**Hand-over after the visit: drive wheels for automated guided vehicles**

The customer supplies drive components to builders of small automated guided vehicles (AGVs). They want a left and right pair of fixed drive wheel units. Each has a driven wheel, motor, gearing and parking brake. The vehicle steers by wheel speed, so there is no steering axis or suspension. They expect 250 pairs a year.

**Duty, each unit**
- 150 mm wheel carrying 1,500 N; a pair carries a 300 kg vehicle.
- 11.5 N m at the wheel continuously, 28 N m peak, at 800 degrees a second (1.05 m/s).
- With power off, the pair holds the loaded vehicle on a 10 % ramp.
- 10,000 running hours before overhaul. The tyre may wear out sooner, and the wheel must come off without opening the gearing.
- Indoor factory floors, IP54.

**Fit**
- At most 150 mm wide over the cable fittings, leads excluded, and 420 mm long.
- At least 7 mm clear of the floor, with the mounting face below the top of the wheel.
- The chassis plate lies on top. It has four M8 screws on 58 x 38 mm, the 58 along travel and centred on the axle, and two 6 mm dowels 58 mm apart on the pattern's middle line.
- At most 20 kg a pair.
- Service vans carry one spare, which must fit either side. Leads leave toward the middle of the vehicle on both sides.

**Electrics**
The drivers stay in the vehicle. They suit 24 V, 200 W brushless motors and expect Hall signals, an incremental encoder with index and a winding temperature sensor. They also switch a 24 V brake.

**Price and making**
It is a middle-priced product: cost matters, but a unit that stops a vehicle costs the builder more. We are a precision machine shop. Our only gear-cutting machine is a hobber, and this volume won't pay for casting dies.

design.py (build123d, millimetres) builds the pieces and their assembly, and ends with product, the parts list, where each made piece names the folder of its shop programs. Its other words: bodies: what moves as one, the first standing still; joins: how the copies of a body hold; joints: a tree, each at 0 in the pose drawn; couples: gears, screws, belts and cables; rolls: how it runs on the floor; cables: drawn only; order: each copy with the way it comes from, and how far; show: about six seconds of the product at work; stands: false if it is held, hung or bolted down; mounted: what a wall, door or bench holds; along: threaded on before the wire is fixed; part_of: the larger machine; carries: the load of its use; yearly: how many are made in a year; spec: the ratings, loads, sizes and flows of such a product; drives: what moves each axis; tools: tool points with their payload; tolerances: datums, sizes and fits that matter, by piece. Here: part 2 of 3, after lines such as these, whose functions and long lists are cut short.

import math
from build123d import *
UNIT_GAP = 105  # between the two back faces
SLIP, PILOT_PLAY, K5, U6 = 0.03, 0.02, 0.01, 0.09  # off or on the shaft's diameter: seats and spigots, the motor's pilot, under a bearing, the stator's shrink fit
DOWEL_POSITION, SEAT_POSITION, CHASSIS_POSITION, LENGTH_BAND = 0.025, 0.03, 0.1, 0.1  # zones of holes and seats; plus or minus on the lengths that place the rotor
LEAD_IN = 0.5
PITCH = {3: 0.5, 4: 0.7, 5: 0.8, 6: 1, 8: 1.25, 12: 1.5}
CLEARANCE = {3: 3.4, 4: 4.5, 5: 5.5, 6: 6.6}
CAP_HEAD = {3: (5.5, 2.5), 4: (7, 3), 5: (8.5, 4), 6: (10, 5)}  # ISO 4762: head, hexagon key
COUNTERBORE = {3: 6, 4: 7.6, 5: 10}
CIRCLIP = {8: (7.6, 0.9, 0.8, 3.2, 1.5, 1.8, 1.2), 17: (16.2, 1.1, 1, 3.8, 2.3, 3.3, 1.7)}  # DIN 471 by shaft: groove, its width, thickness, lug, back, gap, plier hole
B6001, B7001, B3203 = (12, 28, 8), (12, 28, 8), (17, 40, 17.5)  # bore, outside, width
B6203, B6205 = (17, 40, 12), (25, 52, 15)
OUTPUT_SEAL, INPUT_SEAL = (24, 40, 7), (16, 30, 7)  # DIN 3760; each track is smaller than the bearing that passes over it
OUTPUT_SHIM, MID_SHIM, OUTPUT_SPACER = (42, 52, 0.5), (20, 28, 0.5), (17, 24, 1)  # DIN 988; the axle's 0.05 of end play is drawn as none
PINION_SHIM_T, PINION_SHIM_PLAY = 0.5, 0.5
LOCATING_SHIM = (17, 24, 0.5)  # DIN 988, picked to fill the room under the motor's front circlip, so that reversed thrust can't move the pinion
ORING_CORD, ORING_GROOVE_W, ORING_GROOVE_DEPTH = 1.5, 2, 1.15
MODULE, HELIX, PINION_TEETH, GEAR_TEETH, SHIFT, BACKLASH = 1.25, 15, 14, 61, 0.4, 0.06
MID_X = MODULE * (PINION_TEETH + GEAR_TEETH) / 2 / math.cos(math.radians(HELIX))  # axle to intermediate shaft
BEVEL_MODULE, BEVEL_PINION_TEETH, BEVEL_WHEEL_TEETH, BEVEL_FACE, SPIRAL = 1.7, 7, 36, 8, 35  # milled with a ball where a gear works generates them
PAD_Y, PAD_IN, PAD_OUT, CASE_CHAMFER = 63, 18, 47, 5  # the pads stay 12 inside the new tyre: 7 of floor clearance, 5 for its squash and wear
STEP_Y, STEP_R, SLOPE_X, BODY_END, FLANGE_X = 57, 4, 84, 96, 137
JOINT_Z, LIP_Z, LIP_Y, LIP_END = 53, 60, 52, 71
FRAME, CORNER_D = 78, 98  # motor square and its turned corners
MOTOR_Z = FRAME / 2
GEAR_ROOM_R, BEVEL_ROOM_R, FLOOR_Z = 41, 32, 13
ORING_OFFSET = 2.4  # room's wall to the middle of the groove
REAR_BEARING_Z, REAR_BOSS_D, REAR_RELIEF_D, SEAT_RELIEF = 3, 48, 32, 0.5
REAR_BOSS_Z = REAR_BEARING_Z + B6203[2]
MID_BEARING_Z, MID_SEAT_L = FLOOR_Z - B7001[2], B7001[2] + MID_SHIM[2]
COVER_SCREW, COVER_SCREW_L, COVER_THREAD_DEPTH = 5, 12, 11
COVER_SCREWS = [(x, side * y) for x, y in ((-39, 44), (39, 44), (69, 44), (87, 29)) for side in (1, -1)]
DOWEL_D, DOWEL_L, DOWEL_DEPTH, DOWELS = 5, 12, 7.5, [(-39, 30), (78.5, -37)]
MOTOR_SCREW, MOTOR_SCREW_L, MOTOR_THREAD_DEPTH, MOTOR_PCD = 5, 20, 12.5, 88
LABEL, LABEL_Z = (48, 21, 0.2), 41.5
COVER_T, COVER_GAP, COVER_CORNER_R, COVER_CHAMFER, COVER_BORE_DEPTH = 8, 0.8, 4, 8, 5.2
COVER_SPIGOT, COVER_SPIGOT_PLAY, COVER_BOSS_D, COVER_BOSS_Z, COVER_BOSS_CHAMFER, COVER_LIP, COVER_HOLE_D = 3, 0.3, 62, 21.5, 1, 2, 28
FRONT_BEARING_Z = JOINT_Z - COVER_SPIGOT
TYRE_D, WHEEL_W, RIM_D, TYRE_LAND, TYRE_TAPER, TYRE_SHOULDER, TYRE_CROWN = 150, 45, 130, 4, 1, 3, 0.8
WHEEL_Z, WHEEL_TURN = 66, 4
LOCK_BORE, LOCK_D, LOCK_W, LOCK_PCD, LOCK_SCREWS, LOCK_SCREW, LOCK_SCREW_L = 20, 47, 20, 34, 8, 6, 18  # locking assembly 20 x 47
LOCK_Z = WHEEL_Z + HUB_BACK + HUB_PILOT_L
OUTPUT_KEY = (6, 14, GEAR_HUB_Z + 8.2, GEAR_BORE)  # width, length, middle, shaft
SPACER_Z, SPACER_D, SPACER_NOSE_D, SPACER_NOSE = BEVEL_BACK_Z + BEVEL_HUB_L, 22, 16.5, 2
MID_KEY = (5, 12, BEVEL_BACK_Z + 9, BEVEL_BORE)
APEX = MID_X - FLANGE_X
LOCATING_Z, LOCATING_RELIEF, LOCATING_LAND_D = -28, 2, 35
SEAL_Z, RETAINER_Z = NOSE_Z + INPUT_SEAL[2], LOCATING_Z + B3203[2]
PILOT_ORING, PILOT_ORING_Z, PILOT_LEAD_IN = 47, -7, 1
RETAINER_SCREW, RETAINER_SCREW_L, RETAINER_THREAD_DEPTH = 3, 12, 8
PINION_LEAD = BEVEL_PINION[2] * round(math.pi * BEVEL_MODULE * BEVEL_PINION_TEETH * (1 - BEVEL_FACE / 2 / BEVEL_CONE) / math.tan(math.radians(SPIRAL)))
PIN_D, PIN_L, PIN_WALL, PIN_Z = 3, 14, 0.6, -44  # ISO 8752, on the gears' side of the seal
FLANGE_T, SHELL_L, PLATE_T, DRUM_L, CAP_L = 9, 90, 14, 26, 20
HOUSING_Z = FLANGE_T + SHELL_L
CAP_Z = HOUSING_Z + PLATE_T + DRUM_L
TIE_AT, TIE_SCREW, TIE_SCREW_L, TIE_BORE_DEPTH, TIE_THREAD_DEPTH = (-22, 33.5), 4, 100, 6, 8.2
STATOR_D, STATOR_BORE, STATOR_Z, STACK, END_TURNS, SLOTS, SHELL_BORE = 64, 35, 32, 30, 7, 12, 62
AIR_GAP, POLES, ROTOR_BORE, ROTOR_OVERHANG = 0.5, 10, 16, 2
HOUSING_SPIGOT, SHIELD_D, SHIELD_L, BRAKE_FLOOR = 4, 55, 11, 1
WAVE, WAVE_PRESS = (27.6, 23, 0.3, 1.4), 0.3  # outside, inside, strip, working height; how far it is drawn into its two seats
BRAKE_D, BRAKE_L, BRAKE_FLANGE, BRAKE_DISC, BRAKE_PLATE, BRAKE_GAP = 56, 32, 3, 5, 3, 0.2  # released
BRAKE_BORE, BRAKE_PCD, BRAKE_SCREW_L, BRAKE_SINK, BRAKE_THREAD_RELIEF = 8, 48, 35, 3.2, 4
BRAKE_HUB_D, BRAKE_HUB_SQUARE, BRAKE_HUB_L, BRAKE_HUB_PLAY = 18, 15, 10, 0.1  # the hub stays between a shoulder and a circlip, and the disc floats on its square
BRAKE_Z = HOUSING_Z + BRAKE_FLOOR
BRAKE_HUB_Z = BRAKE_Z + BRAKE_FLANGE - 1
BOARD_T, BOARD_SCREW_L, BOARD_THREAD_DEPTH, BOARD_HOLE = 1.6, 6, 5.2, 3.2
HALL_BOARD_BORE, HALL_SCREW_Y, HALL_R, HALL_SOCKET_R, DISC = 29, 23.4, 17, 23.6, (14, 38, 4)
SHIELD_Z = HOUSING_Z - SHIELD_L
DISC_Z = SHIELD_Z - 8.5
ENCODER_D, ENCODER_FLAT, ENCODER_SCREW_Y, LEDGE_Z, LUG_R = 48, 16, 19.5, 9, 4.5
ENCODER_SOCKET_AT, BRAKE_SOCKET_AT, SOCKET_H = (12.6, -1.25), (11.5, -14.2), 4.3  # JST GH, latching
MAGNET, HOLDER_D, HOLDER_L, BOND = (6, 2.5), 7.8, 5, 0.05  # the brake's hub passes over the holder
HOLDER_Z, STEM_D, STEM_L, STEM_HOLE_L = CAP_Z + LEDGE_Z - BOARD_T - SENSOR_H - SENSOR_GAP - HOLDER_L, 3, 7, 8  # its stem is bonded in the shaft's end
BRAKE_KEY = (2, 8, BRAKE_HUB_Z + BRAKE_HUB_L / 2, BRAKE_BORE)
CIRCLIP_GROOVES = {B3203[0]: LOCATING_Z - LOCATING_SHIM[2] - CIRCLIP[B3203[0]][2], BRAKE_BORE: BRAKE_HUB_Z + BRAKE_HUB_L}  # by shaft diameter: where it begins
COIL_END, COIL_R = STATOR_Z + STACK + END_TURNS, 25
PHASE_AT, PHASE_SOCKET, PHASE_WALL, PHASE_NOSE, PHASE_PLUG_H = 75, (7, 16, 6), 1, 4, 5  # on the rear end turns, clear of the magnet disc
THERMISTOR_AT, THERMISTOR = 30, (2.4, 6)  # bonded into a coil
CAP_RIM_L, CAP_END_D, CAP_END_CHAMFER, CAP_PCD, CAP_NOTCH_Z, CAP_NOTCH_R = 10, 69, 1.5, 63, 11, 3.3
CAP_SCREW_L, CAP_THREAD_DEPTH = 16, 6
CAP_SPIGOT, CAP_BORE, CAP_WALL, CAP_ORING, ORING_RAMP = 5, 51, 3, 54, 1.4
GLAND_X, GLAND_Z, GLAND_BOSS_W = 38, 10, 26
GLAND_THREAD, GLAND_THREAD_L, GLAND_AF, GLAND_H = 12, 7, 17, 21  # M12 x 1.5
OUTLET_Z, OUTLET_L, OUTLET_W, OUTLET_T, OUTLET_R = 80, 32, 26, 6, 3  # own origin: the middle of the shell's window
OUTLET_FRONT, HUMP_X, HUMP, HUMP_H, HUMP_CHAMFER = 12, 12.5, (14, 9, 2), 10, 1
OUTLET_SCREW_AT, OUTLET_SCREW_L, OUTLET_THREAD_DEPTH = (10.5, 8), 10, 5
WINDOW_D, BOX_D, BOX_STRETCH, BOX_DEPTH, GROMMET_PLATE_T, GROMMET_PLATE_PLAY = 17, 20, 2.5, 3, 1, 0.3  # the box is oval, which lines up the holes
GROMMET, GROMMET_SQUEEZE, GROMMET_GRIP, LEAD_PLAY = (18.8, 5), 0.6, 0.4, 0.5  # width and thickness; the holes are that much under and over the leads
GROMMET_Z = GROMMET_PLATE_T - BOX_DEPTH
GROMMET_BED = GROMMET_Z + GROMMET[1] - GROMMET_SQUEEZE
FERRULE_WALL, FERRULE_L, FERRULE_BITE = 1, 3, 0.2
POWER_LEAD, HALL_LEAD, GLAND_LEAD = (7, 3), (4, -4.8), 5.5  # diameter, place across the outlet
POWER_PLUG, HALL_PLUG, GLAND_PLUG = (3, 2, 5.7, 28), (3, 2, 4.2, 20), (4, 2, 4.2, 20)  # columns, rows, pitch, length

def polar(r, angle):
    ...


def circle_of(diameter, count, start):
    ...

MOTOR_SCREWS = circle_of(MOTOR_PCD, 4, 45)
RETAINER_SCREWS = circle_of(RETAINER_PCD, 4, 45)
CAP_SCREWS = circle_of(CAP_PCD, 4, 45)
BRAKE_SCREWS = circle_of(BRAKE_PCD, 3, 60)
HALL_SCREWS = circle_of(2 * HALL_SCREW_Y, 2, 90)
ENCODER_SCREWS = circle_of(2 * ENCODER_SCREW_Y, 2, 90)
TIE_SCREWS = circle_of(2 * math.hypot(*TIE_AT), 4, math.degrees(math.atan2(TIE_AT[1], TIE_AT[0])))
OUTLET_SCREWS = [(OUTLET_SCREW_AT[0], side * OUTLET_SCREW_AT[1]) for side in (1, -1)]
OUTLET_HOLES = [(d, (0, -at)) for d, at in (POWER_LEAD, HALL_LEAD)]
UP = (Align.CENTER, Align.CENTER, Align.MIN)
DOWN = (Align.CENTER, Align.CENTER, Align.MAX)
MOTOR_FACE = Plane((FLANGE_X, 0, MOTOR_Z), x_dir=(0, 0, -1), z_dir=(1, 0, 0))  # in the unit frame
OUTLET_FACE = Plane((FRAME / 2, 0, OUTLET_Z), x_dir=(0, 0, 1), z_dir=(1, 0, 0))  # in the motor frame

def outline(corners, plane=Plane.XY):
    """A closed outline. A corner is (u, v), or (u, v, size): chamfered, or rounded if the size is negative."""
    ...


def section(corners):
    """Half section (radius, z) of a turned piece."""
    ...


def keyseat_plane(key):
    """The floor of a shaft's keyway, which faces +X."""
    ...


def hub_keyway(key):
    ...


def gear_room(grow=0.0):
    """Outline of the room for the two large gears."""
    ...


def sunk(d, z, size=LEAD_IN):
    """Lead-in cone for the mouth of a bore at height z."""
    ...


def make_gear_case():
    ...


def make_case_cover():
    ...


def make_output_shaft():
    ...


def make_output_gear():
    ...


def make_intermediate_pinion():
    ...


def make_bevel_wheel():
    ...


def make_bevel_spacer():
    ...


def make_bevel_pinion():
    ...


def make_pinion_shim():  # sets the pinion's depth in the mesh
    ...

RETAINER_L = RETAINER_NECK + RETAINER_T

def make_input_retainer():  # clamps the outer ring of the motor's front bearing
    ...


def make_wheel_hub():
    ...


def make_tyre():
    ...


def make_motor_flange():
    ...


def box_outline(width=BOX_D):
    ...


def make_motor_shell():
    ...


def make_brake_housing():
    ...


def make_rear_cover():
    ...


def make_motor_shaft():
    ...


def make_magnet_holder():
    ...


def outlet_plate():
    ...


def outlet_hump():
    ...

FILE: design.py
def make_outlet_cap():
    with BuildPart() as cap:
        extrude(outlet_plate(), OUTLET_T)
        extrude(outlet_hump(), HUMP_H)
        chamfer(cap.edges().group_by(Axis.Z)[-1], HUMP_CHAMFER)
        extrude(box_outline(), GROMMET_BED, mode=Mode.SUBTRACT)
        for d, at in OUTLET_HOLES:
            with Locations(at):
                Hole((d + LEAD_PLAY) / 2)
                add(sunk(d + LEAD_PLAY, OUTLET_T), mode=Mode.SUBTRACT)
        with Locations(*OUTLET_SCREWS):
            Hole(CLEARANCE[3] / 2)
    return cap.part


def lead_oval(width, play):
    """An oval with a hole for each lead."""
    with BuildSketch() as flat:
        add(box_outline(width))
        for d, at in OUTLET_HOLES:
            with Locations(at):
                Circle((d + play) / 2, mode=Mode.SUBTRACT)
    return flat.sketch


def grommet_outline():
    return lead_oval(GROMMET[0], -GROMMET_GRIP)


def grommet_plate_outline():
    return lead_oval(BOX_D - GROMMET_PLATE_PLAY, GROMMET_PLATE_PLAY)


def make_cable_grommet():  # drawn free; squeezed, it fills its box
    with BuildPart() as grommet:
        extrude(grommet_outline(), GROMMET[1])
    return grommet.part


def make_grommet_plate():
    with BuildPart() as plate:
        extrude(grommet_plate_outline(), GROMMET_PLATE_T)
    return plate.part


def make_hall_board():
    with BuildPart() as board:
        Cylinder(SHIELD_D / 2, BOARD_T, align=UP)
        Hole(HALL_BOARD_BORE / 2)
        with Locations(*HALL_SCREWS):
            Hole(BOARD_HOLE / 2)
    return board.part


def make_encoder_board():
    with BuildPart() as board:
        Cylinder(ENCODER_D / 2, BOARD_T, align=UP)
        split(bisect_by=Plane.YZ.offset(ENCODER_FLAT), keep=Keep.BOTTOM)
        with Locations(*ENCODER_SCREWS):
            Hole(BOARD_HOLE / 2)
    return board.part


# ---- Bought parts
def make_ring(bore, outside, width):
    with BuildPart() as ring:
        Cylinder(outside / 2, width, align=UP)
        Hole(bore / 2)
    return ring.part


def bearing_radius(size, share):
    """A radius, by its share of the way from the bore to the outside."""
    return (size[0] + share * (size[1] - size[0])) / 2


def ball_track(size, rows, play=0.0):
    ball = 0.3 * (size[1] - size[0])
    with BuildPart() as track, Locations(*[(0, 0, size[2] / 2 + (k - (rows - 1) / 2) * (ball + 0.6)) for k in range(rows)]):
        Torus(bearing_radius(size, 0.5), ball / 2 + play)
    return track.part


def make_inner_ring(size, rows=1):
    with BuildPart() as ring:
        add(make_ring(size[0], 2 * bearing_radius(size, 0.32), size[2]))
        add(ball_track(size, rows, play=0.02), mode=Mode.SUBTRACT)
    return ring.part


def make_outer_ring(size, rows=1, shields=False):
    """With its shields, if it has any, and each row of balls as one ring"""
    inside, land, outside, width = bearing_radius(size, 0.32) + 0.3, bearing_radius(size, 0.72), size[1] / 2, size[2]
    with BuildPart() as ring:
        revolve(section([(land, 0), (outside, 0, 0.3), (outside, width, 0.3), (land, width)]), Axis.Z)
        if shields:
            with Locations((0, 0, 0.4)):
                add(make_ring(2 * inside, 2 * land + 1, width - 0.8))
        add(ball_track(size, rows))
    return ring.part


def make_cap_screw(d, length):
    head, key = CAP_HEAD[d]
    with BuildPart() as screw:
        revolve(section([(0, -length), (d / 2, -length, 0.12 * d), (d / 2, 0), (head / 2, 0), (head / 2, d, 0.1 * d), (0, d)]), Axis.Z)
        with BuildSketch(Plane.XY.offset(d)):
            RegularPolygon(key / 2, 6, major_radius=False)
        extrude(amount=-0.55 * d, mode=Mode.SUBTRACT)
    return screw.part


def make_pan_screw(length):
    """M3, ISO 7045."""
    with BuildPart() as screw:
        revolve(section([(0, -length), (1.5, -length, 0.36), (1.5, 0), (2.8, 0), (2.8, 2.4, -1.3), (0, 2.4)]), Axis.Z)
        with BuildSketch(Plane.XY.offset(2.4)):
            Rectangle(2.8, 0.7)
            Rectangle(0.7, 2.8)
        extrude(amount=-1.4, mode=Mode.SUBTRACT)
    return screw.part


def make_dowel():
    with BuildPart() as dowel:
        Cylinder(DOWEL_D / 2, DOWEL_L, align=UP)
        chamfer(dowel.edges().filter_by(GeomType.CIRCLE), 0.5)
    return dowel.part


def make_key(key):
    with BuildPart() as bar:
        with BuildSketch():
            SlotOverall(key[1], key[0])
        extrude(amount=key[0])
        chamfer(bar.edges().filter_by(Plane.XY), 0.2)
    return bar.part


def make_shaft_seal(size, dust_lip):
    """The air side lies on z = 0."""
    r, h, w = size[0] / 2, (size[1] - size[0]) / 2, size[2]
    ring = [(0.93, 0), (1, 0.1), (1, 0.9), (0.93, 1), (0.76, 1), (0.72, 0.95), (0.72, 0.28)]
    lip = [(0.3, 0.28), (0.25, 0.42), (0.3, 0.56), (0.3, 0.76), (0.36, 0.8), (0.36, 0.88), (0.3, 0.95), (0.23, 0.95), (0, 0.72), (0.205, 0.28), (0.22, 0)]
    with BuildPart() as seal:
        revolve(section([(r + a * h, b * w) for a, b in ring] + [(r + a * w, b * w) for a, b in lip]), Axis.Z)
        with Locations((0, 0, 0.66 * w)):
            Torus(r + 0.34 * w, 0.07 * w)  # garter spring
        if dust_lip:
            revolve(section([(r + a * w, b * w) for a, b in [(0.25, 0.02), (0.25, 0.2), (0, 0.1), (0, 0.04)]]), Axis.Z)
    return seal.part


def make_cover_oring():
    """As it lies in the case's groove."""
    with BuildPart() as ring:
        path = gear_room(ORING_OFFSET).wire()
        with BuildSketch(Plane(path @ 0, z_dir=path % 0)):
            Circle(ORING_CORD / 2)
        sweep(path=path)
    return ring.part


def make_oring(inside):
    with BuildPart() as ring:
        Torus((inside + ORING_CORD) / 2, ORING_CORD / 2)
    return ring.part


def make_circlip(shaft):
    floor, _, thickness, lug, back, gap, hole = CIRCLIP[shaft]
    inner, across = floor / 2, gap / 2 + hole
    with BuildPart() as ring:
        with BuildSketch():
            with Locations((0, 0.2 * back)):
                Circle(inner + 0.8 * back)
            with Locations((-across, -0.6 * inner), (across, -0.6 * inner)):
                Rectangle(2 * hole, inner + lug, align=(Align.CENTER, Align.MAX))
            Circle(inner + lug, mode=Mode.INTERSECT)
            Circle(inner, mode=Mode.SUBTRACT)
            Rectangle(gap, inner + 2 * lug, align=(Align.CENTER, Align.MAX), mode=Mode.SUBTRACT)
            with Locations(*[(side * across, -math.sqrt((inner + lug - hole) ** 2 - across**2)) for side in (1, -1)]):
                Circle(hole / 2, mode=Mode.SUBTRACT)
        extrude(amount=thickness)
    return ring.part


def make_spring_pin():
    with BuildPart() as pin:
        Cylinder(PIN_D / 2, PIN_L)
        chamfer(pin.edges().filter_by(GeomType.CIRCLE), PIN_WALL / 2)
        Hole(PIN_D / 2 - PIN_WALL)
        Box(0.4, PIN_D, PIN_L, align=(Align.CENTER, Align.MAX, Align.CENTER), mode=Mode.SUBTRACT)
    return pin.part


def make_wave_washer():
    outside, inside, strip, height = WAVE
    rise = (height + WAVE_PRESS - strip) / 2
    rim = lambda d: Edge.make_spline([(*polar(d / 2, a), rise + rise * math.cos(math.radians(3 * a))) for a in range(0, 360, 10)], periodic=True)
    with BuildPart() as washer:
        extrude(Face.make_surface_from_curves(rim(inside), rim(outside)), amount=strip, dir=(0, 0, 1))
    return washer.part


LOCK_EDGE, LOCK_CONE, LOCK_SET_BACK, LOCK_THRUST_W, LOCK_SQUEEZE = 1, 2, 1.5, 8, 0.04  # thin end of a slit ring, rise of its cones


def make_lock_ring(face, way):
    """A slit ring with two cones, as tightened: it presses on the diameter face, and thickens the given way."""
    r, grip, a, b = face / 2, (face - way * LOCK_SQUEEZE) / 2, LOCK_SET_BACK, LOCK_W - LOCK_SET_BACK
    with BuildPart() as ring:
        revolve(section([(grip, a), (r + way * LOCK_EDGE, a), (r + way * (LOCK_EDGE + LOCK_CONE), LOCK_W / 2), (r + way * LOCK_EDGE, b), (grip, b)]), Axis.Z)
        Box(LOCK_D, 1, LOCK_W, align=(Align.MIN, Align.CENTER, Align.MIN), rotation=(0, 0, 180 / LOCK_SCREWS), mode=Mode.SUBTRACT)
    return ring.part


def make_thrust_ring(hole):
    inner, outer = (LOCK_BORE - SLIP) / 2 + LOCK_EDGE, LOCK_D / 2 - LOCK_EDGE
    rise = LOCK_CONE * (LOCK_THRUST_W - LOCK_SET_BACK) / (LOCK_W / 2 - LOCK_SET_BACK)
    with BuildPart() as ring:
        revolve(section([(inner, 0), (outer, 0), (outer, LOCK_SET_BACK), (outer - rise, LOCK_THRUST_W), (inner + rise, LOCK_THRUST_W), (inner, LOCK_SET_BACK)]), Axis.Z)
        with PolarLocations(LOCK_PCD / 2, LOCK_SCREWS):
            Hole(hole / 2)
    return ring.part


def make_stator_stack():
    with BuildPart() as stack:
        with BuildSketch():
            Circle((STATOR_D + U6) / 2)
            Circle(STATOR_BORE / 2, mode=Mode.SUBTRACT)
            with PolarLocations(0, SLOTS, 180 / SLOTS):
                Polygon(*STATOR_SLOT, align=None, mode=Mode.SUBTRACT)
            with PolarLocations(STATOR_BORE / 2, SLOTS, 180 / SLOTS):
                Rectangle(4, 1.8, mode=Mode.SUBTRACT)  # slot mouths
        extrude(amount=STACK)
    return stack.part


STATOR_SLOT = [(19, -2.6), (27.5, -4.9), (27.5, 4.9), (19, 2.6)]


def make_stator_windings():
    """Twelve tooth coils, potted as one."""
    inner, outer = STATOR_BORE / 2 + 1.3, STATOR_D / 2 - 2.5
    with BuildPart() as windings:
        with BuildSketch(), PolarLocations(0, SLOTS, 180 / SLOTS):
            Polygon(*STATOR_SLOT, align=None)
        extrude(amount=STACK)
        for root, end in ((0, -END_TURNS), (STACK, STACK + END_TURNS)):
            revolve(section([(inner, root), (outer, root), (outer, end, 2), (inner, end, 2)]), Axis.Z)
            with Locations((0, 0, end)), PolarLocations((inner + outer) / 2, SLOTS, 180 / SLOTS):
                Box(outer - inner + 2, 1, 1.5 * END_TURNS, mode=Mode.SUBTRACT)  # between the coils
        with Locations((*polar(COIL_R, THERMISTOR_AT), STACK + END_TURNS)):
            Cylinder(THERMISTOR[0] / 2 + BOND, THERMISTOR[1], align=DOWN, mode=Mode.SUBTRACT)
    return windings.part


def make_thermistor():
    with BuildPart() as bead:
        Cylinder(THERMISTOR[0] / 2, THERMISTOR[1], align=DOWN)
        fillet(bead.edges().group_by(Axis.Z)[0], 0.5)
    return bead.part


def phase_nose():
    """One cut corner keys the plug."""
    x, y = (size / 2 - PHASE_WALL for size in PHASE_SOCKET[:2])
    return outline([(x, y, 1.5), (-x, y), (-x, -y), (x, -y)])


def make_phase_socket():
    with BuildPart() as socket:
        Box(*PHASE_SOCKET, align=DOWN)
        extrude(phase_nose(), PHASE_NOSE, dir=(0, 0, -1), mode=Mode.SUBTRACT)
    return socket.part


def make_phase_plug():
    with BuildPart() as plug:
        Box(*PHASE_SOCKET[:2], PHASE_PLUG_H, align=UP)
        extrude(phase_nose(), PHASE_NOSE, dir=(0, 0, -1))
    return plug.part


def make_ferrule(lead):
    """As crimped into the jacket."""
    return make_ring(lead[0] - FERRULE_BITE, lead[0] - FERRULE_BITE + 2 * FERRULE_WALL, FERRULE_L)


def make_rotor():
    outer, length = STATOR_BORE / 2 - AIR_GAP, STACK + 2 * ROTOR_OVERHANG
    with BuildPart() as rotor:
        with BuildSketch():
            Circle(outer)
            Circle(ROTOR_BORE / 2, mode=Mode.SUBTRACT)
            with PolarLocations(outer, POLES):
                Rectangle(6, 1, mode=Mode.SUBTRACT)  # between the magnets
        extrude(amount=length)
    return rotor.part


BRAKE_SLEEVE, BRAKE_LEADS_X = 5.5, 20
BRAKE_COIL_Z = BRAKE_FLANGE + BRAKE_DISC + BRAKE_PLATE + BRAKE_GAP


def make_brake_body():
    """Friction flange, three sleeves and the coil body with its springs."""
    with BuildPart() as body:
        revolve(section([(BRAKE_HUB_D / 2 + 0.5, 0), (BRAKE_D / 2, 0, LEAD_IN), (BRAKE_D / 2, BRAKE_FLANGE), (BRAKE_HUB_D / 2 + 0.5, BRAKE_FLANGE)]), Axis.Z)
        revolve(section([(BRAKE_HUB_D / 2 + 0.5, BRAKE_COIL_Z), (BRAKE_D / 2, BRAKE_COIL_Z), (BRAKE_D / 2, BRAKE_L, LEAD_IN), (BRAKE_HUB_D / 2 + 0.5, BRAKE_L)]), Axis.Z)
        with Locations(*BRAKE_SCREWS):
            Cylinder(BRAKE_SLEEVE / 2, BRAKE_COIL_Z, align=UP)
        with Locations(*[(x, y, BRAKE_L) for x, y in BRAKE_SCREWS]):
            CounterBoreHole(3.2 / 2, COUNTERBORE[3] / 2, BRAKE_SINK, BRAKE_L)
        with Locations(*[(BRAKE_LEADS_X, y, BRAKE_L) for y in (1.5, -1.5)]):
            Cylinder(0.9, 1, align=UP)  # the coil's two leads
    return body.part


def make_brake_plate():
    with BuildPart() as plate:
        Cylinder(BRAKE_D / 2 - 0.5, BRAKE_PLATE, align=UP)
        Hole(BRAKE_HUB_D / 2 + 0.5)
        with Locations(*BRAKE_SCREWS):
            Hole(BRAKE_SLEEVE / 2 + 0.2)
    return plate.part


def brake_square(play):
    with BuildSketch() as square:
        Rectangle(BRAKE_HUB_SQUARE + play, BRAKE_HUB_SQUARE + play)
        Circle((BRAKE_HUB_D + play) / 2, mode=Mode.INTERSECT)
    return square.sketch


def make_brake_hub():
    with BuildPart() as hub:
        extrude(brake_square(0), BRAKE_HUB_L)
        chamfer(hub.edges().group_by(Axis.Z)[-1], LEAD_IN)
        Hole(BRAKE_BORE / 2)
        with Locations(Rot(180, 0, 0)):
            add(sunk(BRAKE_BORE, 0), mode=Mode.SUBTRACT)
        extrude(hub_keyway(BRAKE_KEY), BRAKE_HUB_L, mode=Mode.SUBTRACT)
    return hub.part


def make_brake_disc():
    with BuildPart() as disc:
        Cylinder((BRAKE_PCD - BRAKE_SLEEVE) / 2 - 1, BRAKE_DISC, align=UP)
        extrude(brake_square(BRAKE_HUB_PLAY), BRAKE_DISC, mode=Mode.SUBTRACT)
    return disc.part


def make_magnet():
    with BuildPart() as magnet:
        Cylinder(MAGNET[0] / 2, MAGNET[1], align=UP)
        chamfer(magnet.edges().filter_by(GeomType.CIRCLE), 0.2)
    return magnet.part


def hexagon(z, height):
    with BuildPart() as nut:
        revolve(section([(0, z), (0.578 * GLAND_AF, z), (0.578 * GLAND_AF, z + height, 0.8), (0, z + height)]), Axis.Z)
        with BuildSketch(Plane.XY.offset(z)):
            RegularPolygon(GLAND_AF / 2, 6, major_radius=False, rotation=90)
        extrude(amount=height, mode=Mode.INTERSECT)
    return nut.part


GLAND_RING, GLAND_HEX, GLAND_NECK_D, GLAND_NECK_END, GLAND_SEAL_D = 1, 5, 13, 15, 10


def make_gland_body():
    r = GLAND_THREAD / 2
    with BuildPart() as body:
        add(hexagon(GLAND_RING, GLAND_HEX - GLAND_RING))
        revolve(section([(0, -GLAND_THREAD_L), (r, -GLAND_THREAD_L, 0.7), (r, 2), (GLAND_NECK_D / 2, 2), (GLAND_NECK_D / 2, GLAND_NECK_END), (0, GLAND_NECK_END)]), Axis.Z)
        Hole(3.9)
        with Locations((0, 0, GLAND_HEX)):
            Cylinder(GLAND_SEAL_D / 2, GLAND_H, align=UP, mode=Mode.SUBTRACT)
    return body.part


def make_gland_nut():
    low, r = GLAND_HEX + 0.8, 0.48 * GLAND_AF
    with BuildPart() as nut:
        add(hexagon(low, GLAND_NECK_END - low))
        revolve(section([(0, low), (r, low), (r, GLAND_H, -3.5), (0, GLAND_H)]), Axis.Z)
        revolve(section([(0, 0), (GLAND_NECK_D / 2, 0), (GLAND_NECK_D / 2, GLAND_NECK_END + 0.5), (GLAND_SEAL_D / 2, GLAND_NECK_END + 1), (4.2, GLAND_H - 1.5), (4.2, GLAND_H), (0, GLAND_H)]), Axis.Z, mode=Mode.SUBTRACT)
    return nut.part


def make_gland_seal():
    """The sleeve that grips the lead."""
    with BuildPart() as seal:
        revolve(section([(GLAND_LEAD / 2, GLAND_HEX), (GLAND_SEAL_D / 2, GLAND_HEX), (GLAND_SEAL_D / 2, GLAND_NECK_END + 1), (4.2, GLAND_H - 1.5), (GLAND_LEAD / 2, GLAND_H - 1.5)]), Axis.Z)
    return seal.part


def plug_height(size):
    return size[1] * size[2] + 1.2


def make_plug(size):
    """A latching wire-to-wire plug that lies on z = 0; its lead enters at x = 0."""
    columns, rows, pitch, length = size
    with BuildPart() as plug:
        Box(length / 2, columns * pitch + 1.2, plug_height(size), align=(Align.MIN, Align.CENTER, Align.MIN))
        with BuildSketch(Plane((length / 2, 0, plug_height(size) / 2), x_dir=(0, 1, 0), z_dir=(1, 0, 0))):
            with GridLocations(pitch, pitch, columns, rows):
                Rectangle(pitch - 0.6, pitch - 0.6)
                Circle(pitch / 4, mode=Mode.SUBTRACT)
            with Locations(((columns - 1) * pitch / 2, (rows - 1) * pitch / 2 + pitch / 2)):
                Rectangle(1, 1.2)  # key
        extrude(amount=length / 2)
        with Locations((length / 4, 0, plug_height(size))):  # latch
            Box(2, 3.4, 1.5, align=UP)
            with Locations((length / 5, 0, 1.5)):
                Box(0.8 * length, 3.4, 1.2, align=UP)
    return plug.part


def make_label():
    with BuildPart() as label:
        with BuildSketch():
            RectangleRounded(*LABEL[:2], 1)
        extrude(amount=LABEL[2])
    return label.part


# ---- Places
AXLE_HEIGHT = TYRE_D / 2
UNITS = [Location((0, 0, AXLE_HEIGHT), (90, 0, 0)), Location((0, UNIT_GAP, AXLE_HEIGHT), (-90, 0, 0))]
SIDES = ("right", "left")
MOTOR, MID, FLIP = Location(MOTOR_FACE), Pos(MID_X, 0, 0), Rot(180, 0, 0)
WHEEL, AXLE = Rot(0, 0, WHEEL_TURN), Rot(0, 0, 180)  # a gap of the output gear faces its pinion
PHASE = MOTOR * Rot(0, 0, PHASE_AT) * Pos(COIL_R, 0, COIL_END + PHASE_SOCKET[2])
OUTLET = MOTOR * Location(OUTLET_FACE)
GLAND = MOTOR * Location(Plane((GLAND_X, 0, CAP_Z + GLAND_Z), x_dir=(0, 0, 1), z_dir=(1, 0, 0)))
POWER_PLUG_AT = [(255, 38), (255, 67)]
HALL_PLUG_AT = [(250, 12), (250, 93)]
GLAND_PLUG_AT = [(315, 41), (315, 64)]


def z_at(z):
    return Pos(0, 0, z)


def pair(piece, *places):
    """The piece at these places in the right unit, then in the left."""
    return [unit * place * piece for unit in UNITS for place in places]


def spots(frame, points, z, turn=Rot(0, 0, 0)):
    return [frame * Pos(x, y, z) * turn for x, y in points]


def key_place(key):
    return Location(keyseat_plane(key))


if __name__ == "__main__":
    mid_bearings = [MID * z_at(MID_BEARING_Z), MID * z_at(FRONT_BEARING_Z)]
    board_screw = make_cap_screw(3, BOARD_SCREW_L)
    assembly = Compound(children=[
        *pair(make_gear_case(), Pos()),  # Gear case
        *pair(make_case_cover(), z_at(JOINT_Z)),  # Case cover
        *pair(make_cover_oring(), z_at(JOINT_Z - ORING_GROOVE_DEPTH / 2)),  # Cover O-ring
        *pair(make_dowel(), *spots(Pos(), DOWELS, JOINT_Z - DOWEL_DEPTH)),  # Dowel
        *pair(make_cap_screw(COVER_SCREW, COVER_SCREW_L), *spots(Pos(), COVER_SCREWS, JOINT_Z + COVER_T - COVER_BORE_DEPTH)),  # Cover screw, thread lock
        *pair(make_label(), Location(Plane((-PAD_OUT, 0, LABEL_Z), x_dir=(0, 1, 0), z_dir=(-1, 0, 0)))),  # Rating label
        *pair(make_output_shaft(), AXLE),  # Output shaft
        *pair(make_output_gear(), AXLE),  # Output gear
        *pair(make_key(OUTPUT_KEY), AXLE * key_place(OUTPUT_KEY)),  # Output key
        *pair(make_ring(*OUTPUT_SPACER), z_at(REAR_BOSS_Z)),  # Output spacer ring
        *pair(make_ring(*OUTPUT_SHIM), z_at(FRONT_BEARING_Z + B6205[2])),  # Output shim
        *pair(make_inner_ring(B6203), z_at(REAR_BEARING_Z)),  # Output rear bearing inner
        *pair(make_outer_ring(B6203), z_at(REAR_BEARING_Z)),  # Output rear bearing outer
        *pair(make_inner_ring(B6205), z_at(FRONT_BEARING_Z)),  # Output main bearing inner
        *pair(make_outer_ring(B6205), z_at(FRONT_BEARING_Z)),  # Output main bearing outer
        *pair(make_shaft_seal(OUTPUT_SEAL, dust_lip=True), z_at(JOINT_Z + COVER_BOSS_Z - COVER_LIP) * FLIP),  # Output seal
        *pair(make_intermediate_pinion(), MID),  # Intermediate pinion
        *pair(make_bevel_wheel(), MID * z_at(MOTOR_Z) * FLIP),  # Bevel wheel
        *pair(make_key(MID_KEY), MID * key_place(MID_KEY)),  # Bevel key
        *pair(make_bevel_spacer(), MID * z_at(SPACER_Z)),  # Bevel spacer
        *pair(make_inner_ring(B7001), *mid_bearings),  # Intermediate bearing inner
        *pair(make_outer_ring(B7001), *mid_bearings),  # Intermediate bearing outer
        *pair(make_ring(*MID_SHIM), mid_bearings[0] * z_at(-MID_SHIM[2]), mid_bearings[1] * z_at(B7001[2])),  # Intermediate shim
        *pair(make_bevel_pinion(), MOTOR * z_at(APEX)),  # Bevel pinion
        *pair(make_spring_pin(), MOTOR * z_at(PIN_Z) * Rot(0, 90, 0)),  # Pinion spring pin
        *pair(make_pinion_shim(), MOTOR * z_at(-PINION_SHIM_T)),  # Pinion shim
        *pair(make_ring(*LOCATING_SHIM), MOTOR * z_at(LOCATING_Z) * FLIP),  # Circlip shim
        *pair(make_circlip(B3203[0]), MOTOR * z_at(LOCATING_Z - LOCATING_SHIM[2]) * FLIP),  # Circlip
        *pair(make_oring(PILOT_ORING), MOTOR * z_at(PILOT_ORING_Z)),  # Pilot O-ring
        *pair(make_input_retainer(), MOTOR * z_at(RETAINER_Z)),  # Input retainer
        *pair(make_shaft_seal(INPUT_SEAL, dust_lip=False), MOTOR * z_at(SEAL_Z) * FLIP),  # Input seal
        *pair(make_cap_screw(RETAINER_SCREW, RETAINER_SCREW_L), *spots(MOTOR, RETAINER_SCREWS, RETAINER_Z + RETAINER_L)),  # Retainer screw, thread lock
        *pair(make_wheel_hub(), z_at(WHEEL_Z)),  # Wheel hub
        *pair(make_tyre(), z_at(WHEEL_Z)),  # Tyre
        *pair(make_lock_ring(LOCK_BORE - SLIP, 1), WHEEL * z_at(LOCK_Z)),  # Locking inner ring
        *pair(make_lock_ring(LOCK_D, -1), WHEEL * z_at(LOCK_Z)),  # Locking outer ring
        *pair(make_thrust_ring(LOCK_SCREW), WHEEL * z_at(LOCK_Z)),  # Locking rear cone
        *pair(make_thrust_ring(CLEARANCE[LOCK_SCREW]), WHEEL * z_at(LOCK_Z + LOCK_W) * FLIP),  # Locking front cone
        *pair(make_cap_screw(LOCK_SCREW, LOCK_SCREW_L), *spots(WHEEL, circle_of(LOCK_PCD, LOCK_SCREWS, 0), LOCK_Z + LOCK_W)),  # Hub screw
        *pair(make_motor_flange(), MOTOR),  # Motor flange
        *pair(make_cap_screw(MOTOR_SCREW, MOTOR_SCREW_L), *spots(MOTOR, MOTOR_SCREWS, FLANGE_T)),  # Motor screw, thread lock
        *pair(make_motor_shell(), MOTOR * z_at(FLANGE_T)),  # Motor shell
        *pair(make_stator_stack(), MOTOR * z_at(STATOR_Z)),  # Stator stack
        *pair(make_stator_windings(), MOTOR * z_at(STATOR_Z)),  # Stator windings
        *pair(make_thermistor(), *spots(MOTOR, [polar(COIL_R, THERMISTOR_AT)], COIL_END)),  # Winding thermistor
        *pair(make_phase_socket(), PHASE),  # Phase socket
        *pair(make_phase_plug(), PHASE),  # Phase plug
        *pair(make_rotor(), MOTOR * z_at(STATOR_Z - ROTOR_OVERHANG)),  # Motor rotor
        *pair(make_motor_shaft(), MOTOR),  # Motor shaft
        *pair(make_inner_ring(B3203, rows=2), MOTOR * z_at(LOCATING_Z)),  # Motor front bearing inner
        *pair(make_outer_ring(B3203, rows=2, shields=True), MOTOR * z_at(LOCATING_Z)),  # Motor front bearing outer
        *pair(make_inner_ring(B6001), MOTOR * z_at(SHIELD_Z)),  # Motor rear bearing inner
        *pair(make_outer_ring(B6001, shields=True), MOTOR * z_at(SHIELD_Z)),  # Motor rear bearing outer
        *pair(make_wave_washer(), MOTOR * z_at(SHIELD_Z + B6001[2] - WAVE_PRESS / 2)),  # Wave washer
        *pair(make_ring(*DISC), MOTOR * z_at(DISC_Z)),  # Hall magnet disc
        *pair(make_hall_board(), MOTOR * z_at(SHIELD_Z) * FLIP),  # Hall board
        *pair(board_screw, *spots(MOTOR, HALL_SCREWS, SHIELD_Z - BOARD_T, FLIP)),  # Hall board screw, thread lock
        *pair(make_brake_housing(), MOTOR * z_at(HOUSING_Z)),  # Brake housing
        *pair(make_cap_screw(TIE_SCREW, TIE_SCREW_L), *spots(MOTOR, TIE_SCREWS, TIE_BORE_DEPTH, FLIP)),  # Tie screw
        *pair(make_brake_body(), MOTOR * z_at(BRAKE_Z)),  # Brake body
        *pair(make_brake_plate(), MOTOR * z_at(BRAKE_Z + BRAKE_COIL_Z - BRAKE_PLATE)),  # Brake armature
        *pair(make_brake_disc(), MOTOR * z_at(BRAKE_Z + BRAKE_FLANGE + BRAKE_GAP / 2)),  # Brake disc
        *pair(make_brake_hub(), MOTOR * z_at(BRAKE_HUB_Z)),  # Brake hub
        *pair(make_circlip(BRAKE_BORE), MOTOR * z_at(CIRCLIP_GROOVES[BRAKE_BORE])),  # Brake circlip
        *pair(make_key(BRAKE_KEY), MOTOR * key_place(BRAKE_KEY)),  # Brake key
        *pair(make_cap_screw(3, BRAKE_SCREW_L), *spots(MOTOR, BRAKE_SCREWS, BRAKE_Z + BRAKE_L - BRAKE_SINK)),  # Brake screw, thread lock
        *pair(make_magnet_holder(), MOTOR * z_at(HOLDER_Z)),  # Magnet holder
        *pair(make_magnet(), MOTOR * z_at(HOLDER_Z + HOLDER_L - MAGNET[1])),  # Encoder magnet
        *pair(make_encoder_board(), MOTOR * z_at(CAP_Z + LEDGE_Z) * FLIP),  # Encoder board
        *pair(board_screw, *spots(MOTOR, ENCODER_SCREWS, CAP_Z + LEDGE_Z - BOARD_T, FLIP)),  # Encoder board screw, thread lock
        *pair(make_rear_cover(), MOTOR * z_at(CAP_Z)),  # Rear cover
        *pair(make_oring(CAP_ORING), MOTOR * z_at(CAP_Z - CAP_SPIGOT / 2)),  # Rear O-ring
        *pair(make_cap_screw(3, CAP_SCREW_L), *spots(MOTOR, CAP_SCREWS, CAP_Z + CAP_NOTCH_Z)),  # Rear cover screw
        *pair(make_gland_body(), GLAND),  # Gland body
        *pair(make_gland_nut(), GLAND),  # Gland nut
        *pair(make_gland_seal(), GLAND),  # Gland sleeve
        *pair(make_ring(GLAND_THREAD, GLAND_AF, GLAND_RING), GLAND),  # Gland sealing ring
        *pair(make_outlet_cap(), OUTLET),  # Outlet cap
        *pair(make_cable_grommet(), OUTLET * z_at(GROMMET_Z)),  # Cable grommet
        *pair(make_grommet_plate(), OUTLET * z_at(-BOX_DEPTH)),  # Grommet plate
        *pair(make_ferrule(POWER_LEAD), *spots(OUTLET, [OUTLET_HOLES[0][1]], -BOX_DEPTH - FERRULE_L)),  # Power lead ferrule
        *pair(make_ferrule(HALL_LEAD), *spots(OUTLET, [OUTLET_HOLES[1][1]], -BOX_DEPTH - FERRULE_L)),  # Hall lead ferrule
        *pair(make_pan_screw(OUTLET_SCREW_L), *spots(OUTLET, OUTLET_SCREWS, OUTLET_T)),  # Outlet screw
        *[Pos(x, y, 0) * make_plug(POWER_PLUG) for x, y in POWER_PLUG_AT],  # Power plug

        *[Pos(x, y, 0) * make_plug(HALL_PLUG) for x, y in HALL_PLUG_AT],  # Hall plug
        *[Pos(x, y, 0) * make_plug(GLAND_PLUG) for x, y in GLAND_PLUG_AT],  # Brake and encoder plug
    ])


# ---- The product
def thread(d, start, end, male=False):
    return {"male": male, "d": d, "pitch": PITCH[d], "from": start, "to": end}


def made(name, material, finish):
    return {name: {"folder": name.lower().replace(" ", "_"), "material": material, "finish": finish}}


def bought(name, what, material, finish, grams, **more):
    return {name: {"bought": what, "material": material, "finish": finish, "grams": grams, **more}}


def standard(name, what, finish="blackened steel"):
    return {name: {"bought": what, "finish": finish}}


def bearing(name, number):
    return {f"{name} {ring}": {"bought": f"BEARING {number}"} for ring in ("inner", "outer")}


def special_bearing(name, what, grams):
    return {**bought(f"{name} inner", what, "bearing steel 100Cr6", "steel", grams[0]), **bought(f"{name} outer", what, "bearing steel 100Cr6", "steel", grams[1])}


def circlip(name, shaft, grams):
    floor, width, thickness = CIRCLIP[shaft][:3]
    return bought(name, f"shaft circlip DIN 471 {shaft} x {thickness}, groove {floor} x {width}", "spring steel", "blackened spring steel", grams)


def parallel_key(name, key, grams):
    return bought(name, f"parallel key DIN6885 A {key[0]} x {key[0]} x {key[1]}, steel C45", "steel C45", "bright steel", grams)


def shim(name, size, grams):
    return bought(name, "shim ring {} x {} x {}, steel, DIN 988".format(*size), "steel strip, cold rolled", "steel", grams)


ALUMINIUM, GEAR_STEEL, SHAFT_STEEL = "aluminium 6061-T6", "case-hardening steel 16MnCr5", "alloy steel 42CrMo4"
SATIN, BLACK = "satin aluminium", "#17171b paint"
MOTOR_SET = "frameless brushless motor 64 x 30, 12 slots 10 poles, 24 V 200 W, 0.64 N m, 3000 rpm"
BRAKE_SET = "spring-applied brake 1 N m, 24 V 9 W, bore 8, 56 x 32, steel flange, square hub"
PHASE_SET = "keyed latching connector with an angled plug, 3 poles of 30 A and 2 signal poles"
LOCK_SET = "keyless locking assembly 20 x 47, 270 N m"
GLAND_SET = "cable gland M12 x 1.5, 17 across flats, cable 3.5 to 7 mm, nylon, IP68"
PIECES = {
    **made("Gear case", ALUMINIUM, SATIN), **made("Case cover", ALUMINIUM, SATIN), **made("Input retainer", ALUMINIUM, "aluminium"),
    **made("Output shaft", SHAFT_STEEL, "steel"), **made("Motor shaft", "steel C45", "steel"), **made("Pinion shim", "stainless steel 304", "stainless steel"),
    **made("Output gear", GEAR_STEEL, "steel"), **made("Intermediate pinion", GEAR_STEEL, "steel"),
    **made("Bevel wheel", GEAR_STEEL, "steel"), **made("Bevel pinion", GEAR_STEEL, "steel"), **made("Bevel spacer", "free-cutting steel 11SMnPb30", "steel"),
    **made("Wheel hub", "steel C45", "chrome"), **made("Tyre", "rubber", "#77845c plastic"),
    **made("Motor flange", ALUMINIUM, BLACK), **made("Motor shell", "aluminium 6063-T6", BLACK), **made("Brake housing", ALUMINIUM, BLACK), **made("Rear cover", ALUMINIUM, BLACK),
    **made("Magnet holder", "brass C360", "brass"), **made("Outlet cap", ALUMINIUM, BLACK), **made("Cable grommet", "rubber NBR", "black rubber"),
    **made("Grommet plate", "stainless steel 304", "stainless steel"), **made("Hall board", "FR4", "green"), **made("Encoder board", "FR4", "green"),
    **bought("Stator stack", MOTOR_SET, "laminated silicon steel", "steel", 330), **bought("Stator windings", MOTOR_SET, "copper, potted", "copper", 230),
    **bought("Motor rotor", MOTOR_SET, "steel core with neodymium magnets", "nickel", 180),
    **bought("Brake body", BRAKE_SET, "mild steel S235", "zinc steel", 305), **bought("Brake armature", BRAKE_SET, "mild steel S235", "nitrided grey steel", 51),
    **bought("Brake disc", BRAKE_SET, "aluminium disc with linings", "black linings", 14), **bought("Brake hub", BRAKE_SET, "steel C45", "steel", 13),
    **bought("Winding thermistor", "NTC thermistor 10k, sleeved bead 2.4 x 6, 180 C", "epoxy", "black plastic", 0.1),
    **bought("Phase socket", PHASE_SET, "PA6", "yellow plastic", 1.5), **bought("Phase plug", PHASE_SET, "PA6", "yellow plastic", 1.8),
    **bought("Power lead ferrule", "strain relief crimp ferrule for a 7 mm jacket", "brass C260", "brass", 0.6),
    **bought("Hall lead ferrule", "strain relief crimp ferrule for a 4 mm jacket", "brass C260", "brass", 0.4),
    **bought("Locking inner ring", LOCK_SET, "steel C45", "steel", 18), **bought("Locking outer ring", LOCK_SET, "steel C45", "steel", 37),
    **bought("Locking front cone", LOCK_SET, "steel C45", "steel", 52),
    **bought("Locking rear cone", LOCK_SET, "steel C45", "steel", 55, threads=[thread(LOCK_SCREW, [x, y, LOCK_THRUST_W], [x, y, 0]) for x, y in circle_of(LOCK_PCD, LOCK_SCREWS, 0)]),
    **bought("Gland body", GLAND_SET, "PA6", "#b4bcc6 plastic", 2.2, threads=[thread(GLAND_THREAD, [0, 0, GLAND_RING], [0, 0, -GLAND_THREAD_L], male=True)]),
    **bought("Gland nut", GLAND_SET, "PA6", "#b4bcc6 plastic", 1.9), **bought("Gland sleeve", GLAND_SET, "rubber", "black rubber", 0.9),
    **bought("Gland sealing ring", GLAND_SET, "rubber", "black rubber", 0.15),
    **bought("Output seal", "rotary shaft seal 24 x 40 x 7, type AS, nbr", "rubber", "black rubber", 12.3),
    **bought("Input seal", "rotary shaft seal 16 x 30 x 7, type A, nbr", "rubber", "black rubber", 7.8),
    **bought("Cover O-ring", "O-ring 105 x 1.5, NBR", "rubber NBR", "black rubber", 0.8),
    **standard("Pilot O-ring", f"ORING {PILOT_ORING}x{ORING_CORD}", "black rubber"), **standard("Rear O-ring", f"ORING {CAP_ORING}x{ORING_CORD}", "black rubber"),
    **circlip("Circlip", B3203[0], 0.83), **circlip("Brake circlip", BRAKE_BORE, 0.24),
    **bought("Pinion spring pin", f"slotted spring pin ISO 8752 {PIN_D} x {PIN_L}, heavy duty, 6.32 kN", "spring steel", "oiled spring steel", 0.46, flexible=True),
    **bought("Wave washer", "wave spring washer for bearing 6001, 27.6 x 23 x 0.3, 2.6 free, 40 N at 1.4", "spring steel", "bright steel", 0.43, flexible=True),
    **bought("Hall magnet disc", "sensor magnet disc 38 x 14 x 4, 10 poles on its face", "bonded ferrite", "dark grey", 14),
    **bought("Encoder magnet", "disc magnet 6 x 2.5, magnetised across, neodymium", "neodymium magnet", "nickel", 0.5),
    **bought("Rating label", "self-adhesive polyester label 48 x 21", "PET", "#d4d6dc plastic", 0.3),
    **bought("Power plug", "keyed latching plug, 6 poles, 5.7 mm pitch, 30 A", "PA6", "white plastic", 7),
    **bought("Hall plug", "keyed latching plug, 6 poles, 4.2 mm pitch, 9 A", "PA6", "white plastic", 3),
    **bought("Brake and encoder plug", "keyed latching plug, 8 poles, 4.2 mm pitch, 9 A", "PA6", "white plastic", 4),
    **parallel_key("Output key", OUTPUT_KEY, 3.6), **parallel_key("Bevel key", MID_KEY, 2.1), **parallel_key("Brake key", BRAKE_KEY, 0.24),
    **shim("Output shim", OUTPUT_SHIM, 2.9), **shim("Intermediate shim", MID_SHIM, 1.2), **shim("Output spacer ring", OUTPUT_SPACER, 1.8), **shim("Circlip shim", LOCATING_SHIM, 0.9),
    # The gearbox's four bearings are open, and its grease runs through the main bearing to the output seal. The motor's two have 2Z shields, which don't rub.
    **bearing("Output main bearing", 6205), **bearing("Output rear bearing", 6203), **bearing("Motor rear bearing", 6001),
    # Face to face, and shimmed to 0.02 of preload: the bevel wheel keeps its depth of mesh under thrust either way.
    **special_bearing("Intermediate bearing", "angular contact ball bearing 7001 AC, 12 x 28 x 8, open", (7, 14)),
    **special_bearing("Motor front bearing", "double row angular contact ball bearing 3203 A-2Z, 17 x 40 x 17.5", (30, 66)),
    **standard("Dowel", f"ISO2338 {DOWEL_D}x{DOWEL_L}", "steel"),
    **standard("Cover screw, thread lock", f"ISO4762 M{COVER_SCREW}x{COVER_SCREW_L}"), **standard("Retainer screw, thread lock", f"ISO4762 M{RETAINER_SCREW}x{RETAINER_SCREW_L}"),
    **standard("Hub screw", f"ISO4762 M{LOCK_SCREW}x{LOCK_SCREW_L}", "#7c8885 steel"), **standard("Motor screw, thread lock", f"ISO4762 M{MOTOR_SCREW}x{MOTOR_SCREW_L}", "zinc steel"),
    **standard("Tie screw", f"ISO4762 M{TIE_SCREW}x{TIE_SCREW_L}"), **standard("Brake screw, thread lock", f"ISO4762 M3x{BRAKE_SCREW_L}"),
    **standard("Hall board screw, thread lock", f"ISO4762 M3x{BOARD_SCREW_L}"), **standard("Encoder board screw, thread lock", f"ISO4762 M3x{BOARD_SCREW_L}"),
    **standard("Rear cover screw", f"ISO4762 M3x{CAP_SCREW_L}"), **standard("Outlet screw", f"ISO7045 M3x{OUTLET_SCREW_L}"),
}
PER_UNIT = {"Dowel": len(DOWELS), "Cover screw, thread lock": len(COVER_SCREWS), "Intermediate bearing inner": 2, "Intermediate bearing outer": 2, "Intermediate shim": 2,
            "Retainer screw, thread lock": len(RETAINER_SCREWS), "Hub screw": LOCK_SCREWS, "Motor screw, thread lock": len(MOTOR_SCREWS), "Tie screw": len(TIE_SCREWS), "Brake screw, thread lock": len(BRAKE_SCREWS),
            "Hall board screw, thread lock": len(HALL_SCREWS), "Encoder board screw, thread lock": len(ENCODER_SCREWS), "Rear cover screw": len(CAP_SCREWS), "Outlet screw": len(OUTLET_SCREWS)}
LOCKING = ("Locking inner ring", "Locking outer ring", "Locking rear cone", "Locking front cone")
# Of the motor's 0.64 and 1.55 N m its lip seal and bearings take 0.045; x 22.4 x 0.9 for the teeth, less 0.3 at the cross shafts, leaves 11.7 and 30.
RATED_TORQUE, PEAK_TORQUE, WHEEL_SPEED, WHEEL_LOAD = 11.5, 28, 800, 1500  # N m; 3000 rpm / 22.4 in degrees a second; N


def copies(unit, *names):
    """Unit 0 is the right one, 1 the left."""
    return [f"{name}-{unit * PER_UNIT.get(name, 1) + k + 1}" for name in names for k in range(PER_UNIT.get(name, 1))]


def point(unit, frame, *xyz):
    return [round(v, 3) for v in (UNITS[unit] * frame * Pos(*xyz)).position]


def way(unit, frame, *xyz):
    return [round(a - b, 3) for a, b in zip(point(unit, frame, *xyz), point(unit, frame, 0, 0, 0))]


def bodies(unit):
    side = SIDES[unit]
    return {
        f"{side} wheel": copies(unit, "Output shaft", "Output gear", "Output key", "Output spacer ring", "Output rear bearing inner", "Output main bearing inner", "Wheel hub", "Tyre", *LOCKING, "Hub screw"),
        f"{side} intermediate shaft": copies(unit, "Intermediate pinion", "Bevel wheel", "Bevel key", "Bevel spacer", "Intermediate bearing inner"),
        f"{side} rotor": copies(unit, "Bevel pinion", "Pinion spring pin", "Circlip shim", "Circlip", "Motor shaft", "Motor rotor", "Motor front bearing inner", "Motor rear bearing inner", "Hall magnet disc",
                                "Brake hub", "Brake disc", "Brake key", "Brake circlip", "Magnet holder", "Encoder magnet"),
    }


def joins(unit):
    pairs = {
        # The dowels are m6 in H7, a light drive fit that the cover keeps captive
        "press": [("Dowel", "Gear case"), ("Output gear", "Output shaft"), ("Output rear bearing inner", "Output shaft"), ("Output main bearing inner", "Output shaft"), ("Output seal", "Case cover"),
                  ("Bevel wheel", "Intermediate pinion"), ("Intermediate bearing inner", "Intermediate pinion"), ("Bevel pinion", "Motor shaft"), ("Pinion spring pin", "Motor shaft"),
                  ("Input seal", "Motor flange"), ("Motor front bearing inner", "Motor shaft"), ("Motor rear bearing inner", "Motor shaft"),
                  ("Stator stack", "Motor shell")],  # 64 H6/u6: it drops into the shell at 180 C, and still grips at 110 C
        "snap": [("Circlip", "Motor shaft"), ("Brake circlip", "Motor shaft")],
        "clamp": [("Locking inner ring", "Output shaft"), ("Locking outer ring", "Wheel hub")],  # by two cones and eight axial screws, with none across the slits
        "overmould": [("Tyre", "Wheel hub")],
        # Fixtures clock the stator to the sensors, and the Hall magnet disc to the rotor's poles.
        "glue": [("Motor rotor", "Motor shaft"), ("Hall magnet disc", "Motor shaft"), ("Magnet holder", "Motor shaft"), ("Encoder magnet", "Magnet holder"), ("Rating label", "Gear case"),
                 ("Winding thermistor", "Stator windings"), ("Phase socket", "Stator windings")],
    }
    return [[copy, *copies(unit, second), how] for how, listed in pairs.items() for first, second in listed for copy in copies(unit, first)]


def joints(unit):
    axes = (("wheel", Pos(), 0), ("intermediate shaft", MID, 0), ("rotor", MOTOR, 0))
    return [{"name": f"{SIDES[unit]} {name}", "type": "hinge", "on": "frame", "moves": f"{SIDES[unit]} {name}", "at": point(unit, frame, 0, 0, z), "axis": way(unit, frame, 0, 0, 1)} for name, frame, z in axes]


def couples(unit):
    side = SIDES[unit]  # the rotor drives the wheel; the ratios are counted back from the wheel
    return [{"follows": f"{side} intermediate shaft", "drive": f"{side} wheel", "ratio": -GEAR_TEETH / PINION_TEETH, "between": copies(unit, "Intermediate pinion", "Output gear")},
            {"follows": f"{side} rotor", "drive": f"{side} intermediate shaft", "ratio": BEVEL_WHEEL_TEETH / BEVEL_PINION_TEETH, "between": copies(unit, "Bevel pinion", "Bevel wheel")}]


def order(unit):
    side = SIDES[unit]
    out, rear, cable_side = way(unit, Pos(), 0, 0, 1), way(unit, MOTOR, 0, 0, 1), way(unit, MOTOR, 1, 0, 0)
    back, front = [-v for v in out], [-v for v in rear]

    def put(names, source=None, travel=0, **more):
        listed = [f"@{side} {names[1:]}"] if isinstance(names, str) and names[0] == "@" else copies(unit, names) if isinstance(names, str) else names
        return {"put": listed, **({"from": source, "travel": travel} if source else {}), **more}

    def group(name, *steps):
        return {"group": f"{side} {name}", "steps": list(steps)}

    rings = lambda name: copies(unit, f"{name} inner", f"{name} outer")
    mid_bearings, mid_shims = rings("Intermediate bearing"), copies(unit, "Intermediate shim")
    return [
        group("output shaft", put("Output shaft"), put("Output key", front, 10), put("Output gear", back, 35), put("Output spacer ring", back, 20), put(rings("Output rear bearing"), back, 20),
              put(rings("Output main bearing"), out, 60)),
        group("intermediate shaft", put("Intermediate pinion"), put("Bevel key", rear, 10), put("Bevel wheel", out, 35), put("Bevel spacer", out, 20),
              put(mid_bearings[::2], back, 15), put(mid_bearings[1::2], out, 15)),
        group("gear set", put("@output shaft"), put("@intermediate shaft", rear, 30)),  # not fastened: held in mesh until it is in the case
        group("cover", put("Case cover"), put("Output seal", back, 30)),
        group("rotor", put("Motor shaft"), put("Bevel pinion", front, 20), put("Pinion spring pin", cable_side, 20), put("Motor rotor", rear, 115),
              put(rings("Motor front bearing"), front, 60), put("Circlip shim", front, 40), put("Circlip", front, 40)),
        group("front end", put("Motor flange"), put("@rotor", rear, 85), put("Input retainer", rear, 155), put("Retainer screw, thread lock", rear, 135),
              put("Input seal", front, 40), put("Pilot O-ring", front, 62)),
        group("brake housing", put("Brake housing"), put("Wave washer", front, 15), put("Hall board", front, 10), put("Hall board screw, thread lock", front, 12)),
        group("rear cover", put("Rear cover"), put("Encoder board", front, 20), put("Encoder board screw, thread lock", front, 25), put("Rear O-ring", front, 8),
              put(copies(unit, "Gland body", "Gland sealing ring", "Gland sleeve", "Gland nut"), cable_side, 12)),
        # Both leads come made up, with cap, grommet, plate and ferrules on them. The phase plug goes in through the window and is mated from the open rear end;
        # the Hall lead is plugged through the window after the housing is on, and the brake's plug into the encoder board before the rear cover.
        group("motor", put("Motor shell"), put(copies(unit, "Stator stack", "Stator windings"), rear, 80), put("Winding thermistor", rear, 40),
              put(copies(unit, "Phase socket", "Phase plug"), rear, 35), put("@front end", front, 135), put("Hall magnet disc", rear, 65), put(rings("Motor rear bearing"), rear, 55),
              put("@brake housing", rear, 55), put("Tie screw", front, 145), put("Brake key", path=[[3 * v for v in cable_side], [40 * v for v in rear]]), put("Brake hub", rear, 40), put("Brake circlip", rear, 30),
              put(copies(unit, "Brake body", "Brake armature", "Brake disc"), rear, 45), put("Brake screw, thread lock", rear, 45),
              put("Magnet holder", rear, 15), put("Encoder magnet", rear, 6), put("@rear cover", rear, 15), put("Rear cover screw", rear, 25),
              put(copies(unit, "Power lead ferrule", "Hall lead ferrule"), cable_side, 10), put("Grommet plate", cable_side, 8), put("Cable grommet", cable_side, 8), put("Outlet cap", cable_side, 10),
              put("Outlet screw", cable_side, 15)),
        group("wheel", put("Wheel hub"), put("Tyre", in_place="poured")),
        # The mesh is set dry: the motor, drawn out by its four screws, shows the marking on its pinion, and lifting the cover frees every other shim.
        # Then the case is half filled with fluid grease (NLGI 00) through the motor's bore; both seals are packed with it and go on over a sleeve
        group("unit", put("Gear case"), put("Dowel", out, 20), put(mid_shims[:1], out, 60), put("@gear set", out, 65), put(mid_shims[1:], out, 10), put("Output shim", out, 45),
              put("Cover O-ring", out, 60), put("@cover", out, 60), put("Cover screw, thread lock", out, 20), put("Pinion shim", rear, 10),
              put("@motor", path=[[8 * v for v in rear], [65 * v for v in rear]], lead=PINION_LEAD, at=point(unit, MOTOR, 0, 0, 0)),  # with a twist, as its spiral teeth slide into mesh
              put("Motor screw, thread lock", rear, 175), put("@wheel", out, 45), put(copies(unit, *LOCKING), out, 35), put("Hub screw", out, 25), put("Rating label", front, 5)),
        put("@unit", out, 60) if unit else put("@unit"),
        *[put(name, [0, 0, 1], 20) for name in ("Power plug", "Hall plug", "Brake and encoder plug")],
    ]


def cables(unit):
    motor = lambda at, heading: ["frame", point(unit, MOTOR, *at), way(unit, MOTOR, *heading)]
    room = lambda at, heading: ["frame", list(at), list(heading)]
    plug = lambda places, size: room((*places[unit], plug_height(size) / 2), (1, 0, 0))
    lead = lambda d, finish, *through: {"d": d, "finish": finish, "through": list(through)}
    phase = lambda at, heading: ["frame", point(unit, PHASE, *at), way(unit, PHASE, *heading)]
    jacket, face, x = FRAME / 2 - BOX_DEPTH - FERRULE_L, FRAME / 2 + OUTLET_T, FLANGE_X + OUTLET_Z
    outside = lambda distance: point(unit, MOTOR, FRAME / 2 + distance, 0, 0)[1]
    (power_d, power_y), (hall_d, hall_y), gland_z, gland_in = POWER_LEAD, HALL_LEAD, CAP_Z + GLAND_Z, GLAND_X - GLAND_THREAD_L
    end, board = PHASE_SOCKET[1] / 2, CAP_Z + LEDGE_Z - BOARD_T
    phases = ((-2.2, "yellow plastic"), (0, "green plastic"), (2.2, "blue plastic"))
    return [
        *[lead(2, colour, motor((*polar(COIL_R + at, PHASE_AT + 45), COIL_END), (*polar(1, PHASE_AT - 50), 0.6)), phase((at, end, -PHASE_SOCKET[2] / 2), (0, -1, 0))) for at, colour in phases],
        lead(1, "white plastic", motor((*polar(COIL_R, THERMISTOR_AT), COIL_END), (*polar(1, THERMISTOR_AT + 90), 1)), phase((0, -end, -PHASE_SOCKET[2] / 2), (0, 1, 0))),
        *[lead(2, colour, phase((at, -end, 1.5), (0, -1, 0)), motor((jacket, power_y + at, OUTLET_Z - 0.5), (1, 0, 0))) for at, colour in phases],
        lead(1, "white plastic", phase((0, -end, 4), (0, -1, 0)), motor((jacket, power_y, OUTLET_Z + 1.5), (1, 0, 0))),
        lead(power_d, "black rubber", motor((jacket, power_y, OUTLET_Z), (1, 0, 0)), motor((face + 6, power_y, OUTLET_Z), (1, 0, 0)),
             room((x, outside(38), 44), (0, 0, -1)), plug(POWER_PLUG_AT, POWER_PLUG)),
        lead(1, "grey plastic", motor((HALL_SOCKET_R + 2, 0, SHIELD_Z - BOARD_T - SOCKET_H / 2), (1, -0.5, -0.5)), motor((jacket, hall_y, OUTLET_Z), (1, -0.3, -0.3))),
        lead(hall_d, "black rubber", motor((jacket, hall_y, OUTLET_Z), (1, 0, 0)), motor((face + 1, hall_y, OUTLET_Z), (1, 0, 0)),
             room((x - 28, outside(22), 58), (0, 0, -1)), room((x - 24, outside(18), 28), (0.3, 0, -1)), plug(HALL_PLUG_AT, HALL_PLUG)),
        # The brake's leads go once round the magnet, wide of it, which lets the rear cover come off far enough to unplug them
        *[lead(1.3, colour, motor((BRAKE_LEADS_X, y, BRAKE_Z + BRAKE_L + 1), (0, -1, 1)), *[motor((*polar(BRAKE_LEADS_X + y / 2, a), CAP_Z - 3), (*polar(1, a - 90), 0)) for a in (-60, -130, -200, -265)],
               motor((BRAKE_SOCKET_AT[0] + y / 2, -BRAKE_SOCKET_AT[1], board - SOCKET_H), (0.3, -0.3, 1))) for y, colour in ((1.5, "red plastic"), (-1.5, "black plastic"))],
        lead(1, "grey plastic", motor((ENCODER_SOCKET_AT[0] + 2, -ENCODER_SOCKET_AT[1], board - SOCKET_H / 2), (1, 0, 0)), motor((gland_in, 0, gland_z), (1, 0, 0))),
        lead(GLAND_LEAD, "black rubber", motor((gland_in, 0, gland_z), (1, 0, 0)), motor((GLAND_X + GLAND_H, 0, gland_z), (1, 0, 0)),
             room((FLANGE_X + gland_z, outside(46), 38), (0, 0, -1)), plug(GLAND_PLUG_AT, GLAND_PLUG)),
    ]


def fit(at, d, size, position=SEAT_POSITION):
    return {"at": list(at), "d": d, "size": size, "position": position, "ra": 1.6}


def length(r, z):
    """A face of a turned piece, held to its place."""
    return {"at": [r, 0, z], "place": LENGTH_BAND}


def drawing(datums, *features):
    return {"general": "ISO 2768-mK", "datums": [list(at) for at in datums], "features": list(features)}


def close_holes(joint_z, dowel_z, *features):
    """The joint face and the two dowels locate the case and its cover."""
    dowels = [[x, y, dowel_z] for x, y in DOWELS]
    return drawing([(0, (GEAR_ROOM_R + LIP_Y) / 2, joint_z), *dowels], *({"at": at, "size": "H7", "position": DOWEL_POSITION} for at in dowels), *features)
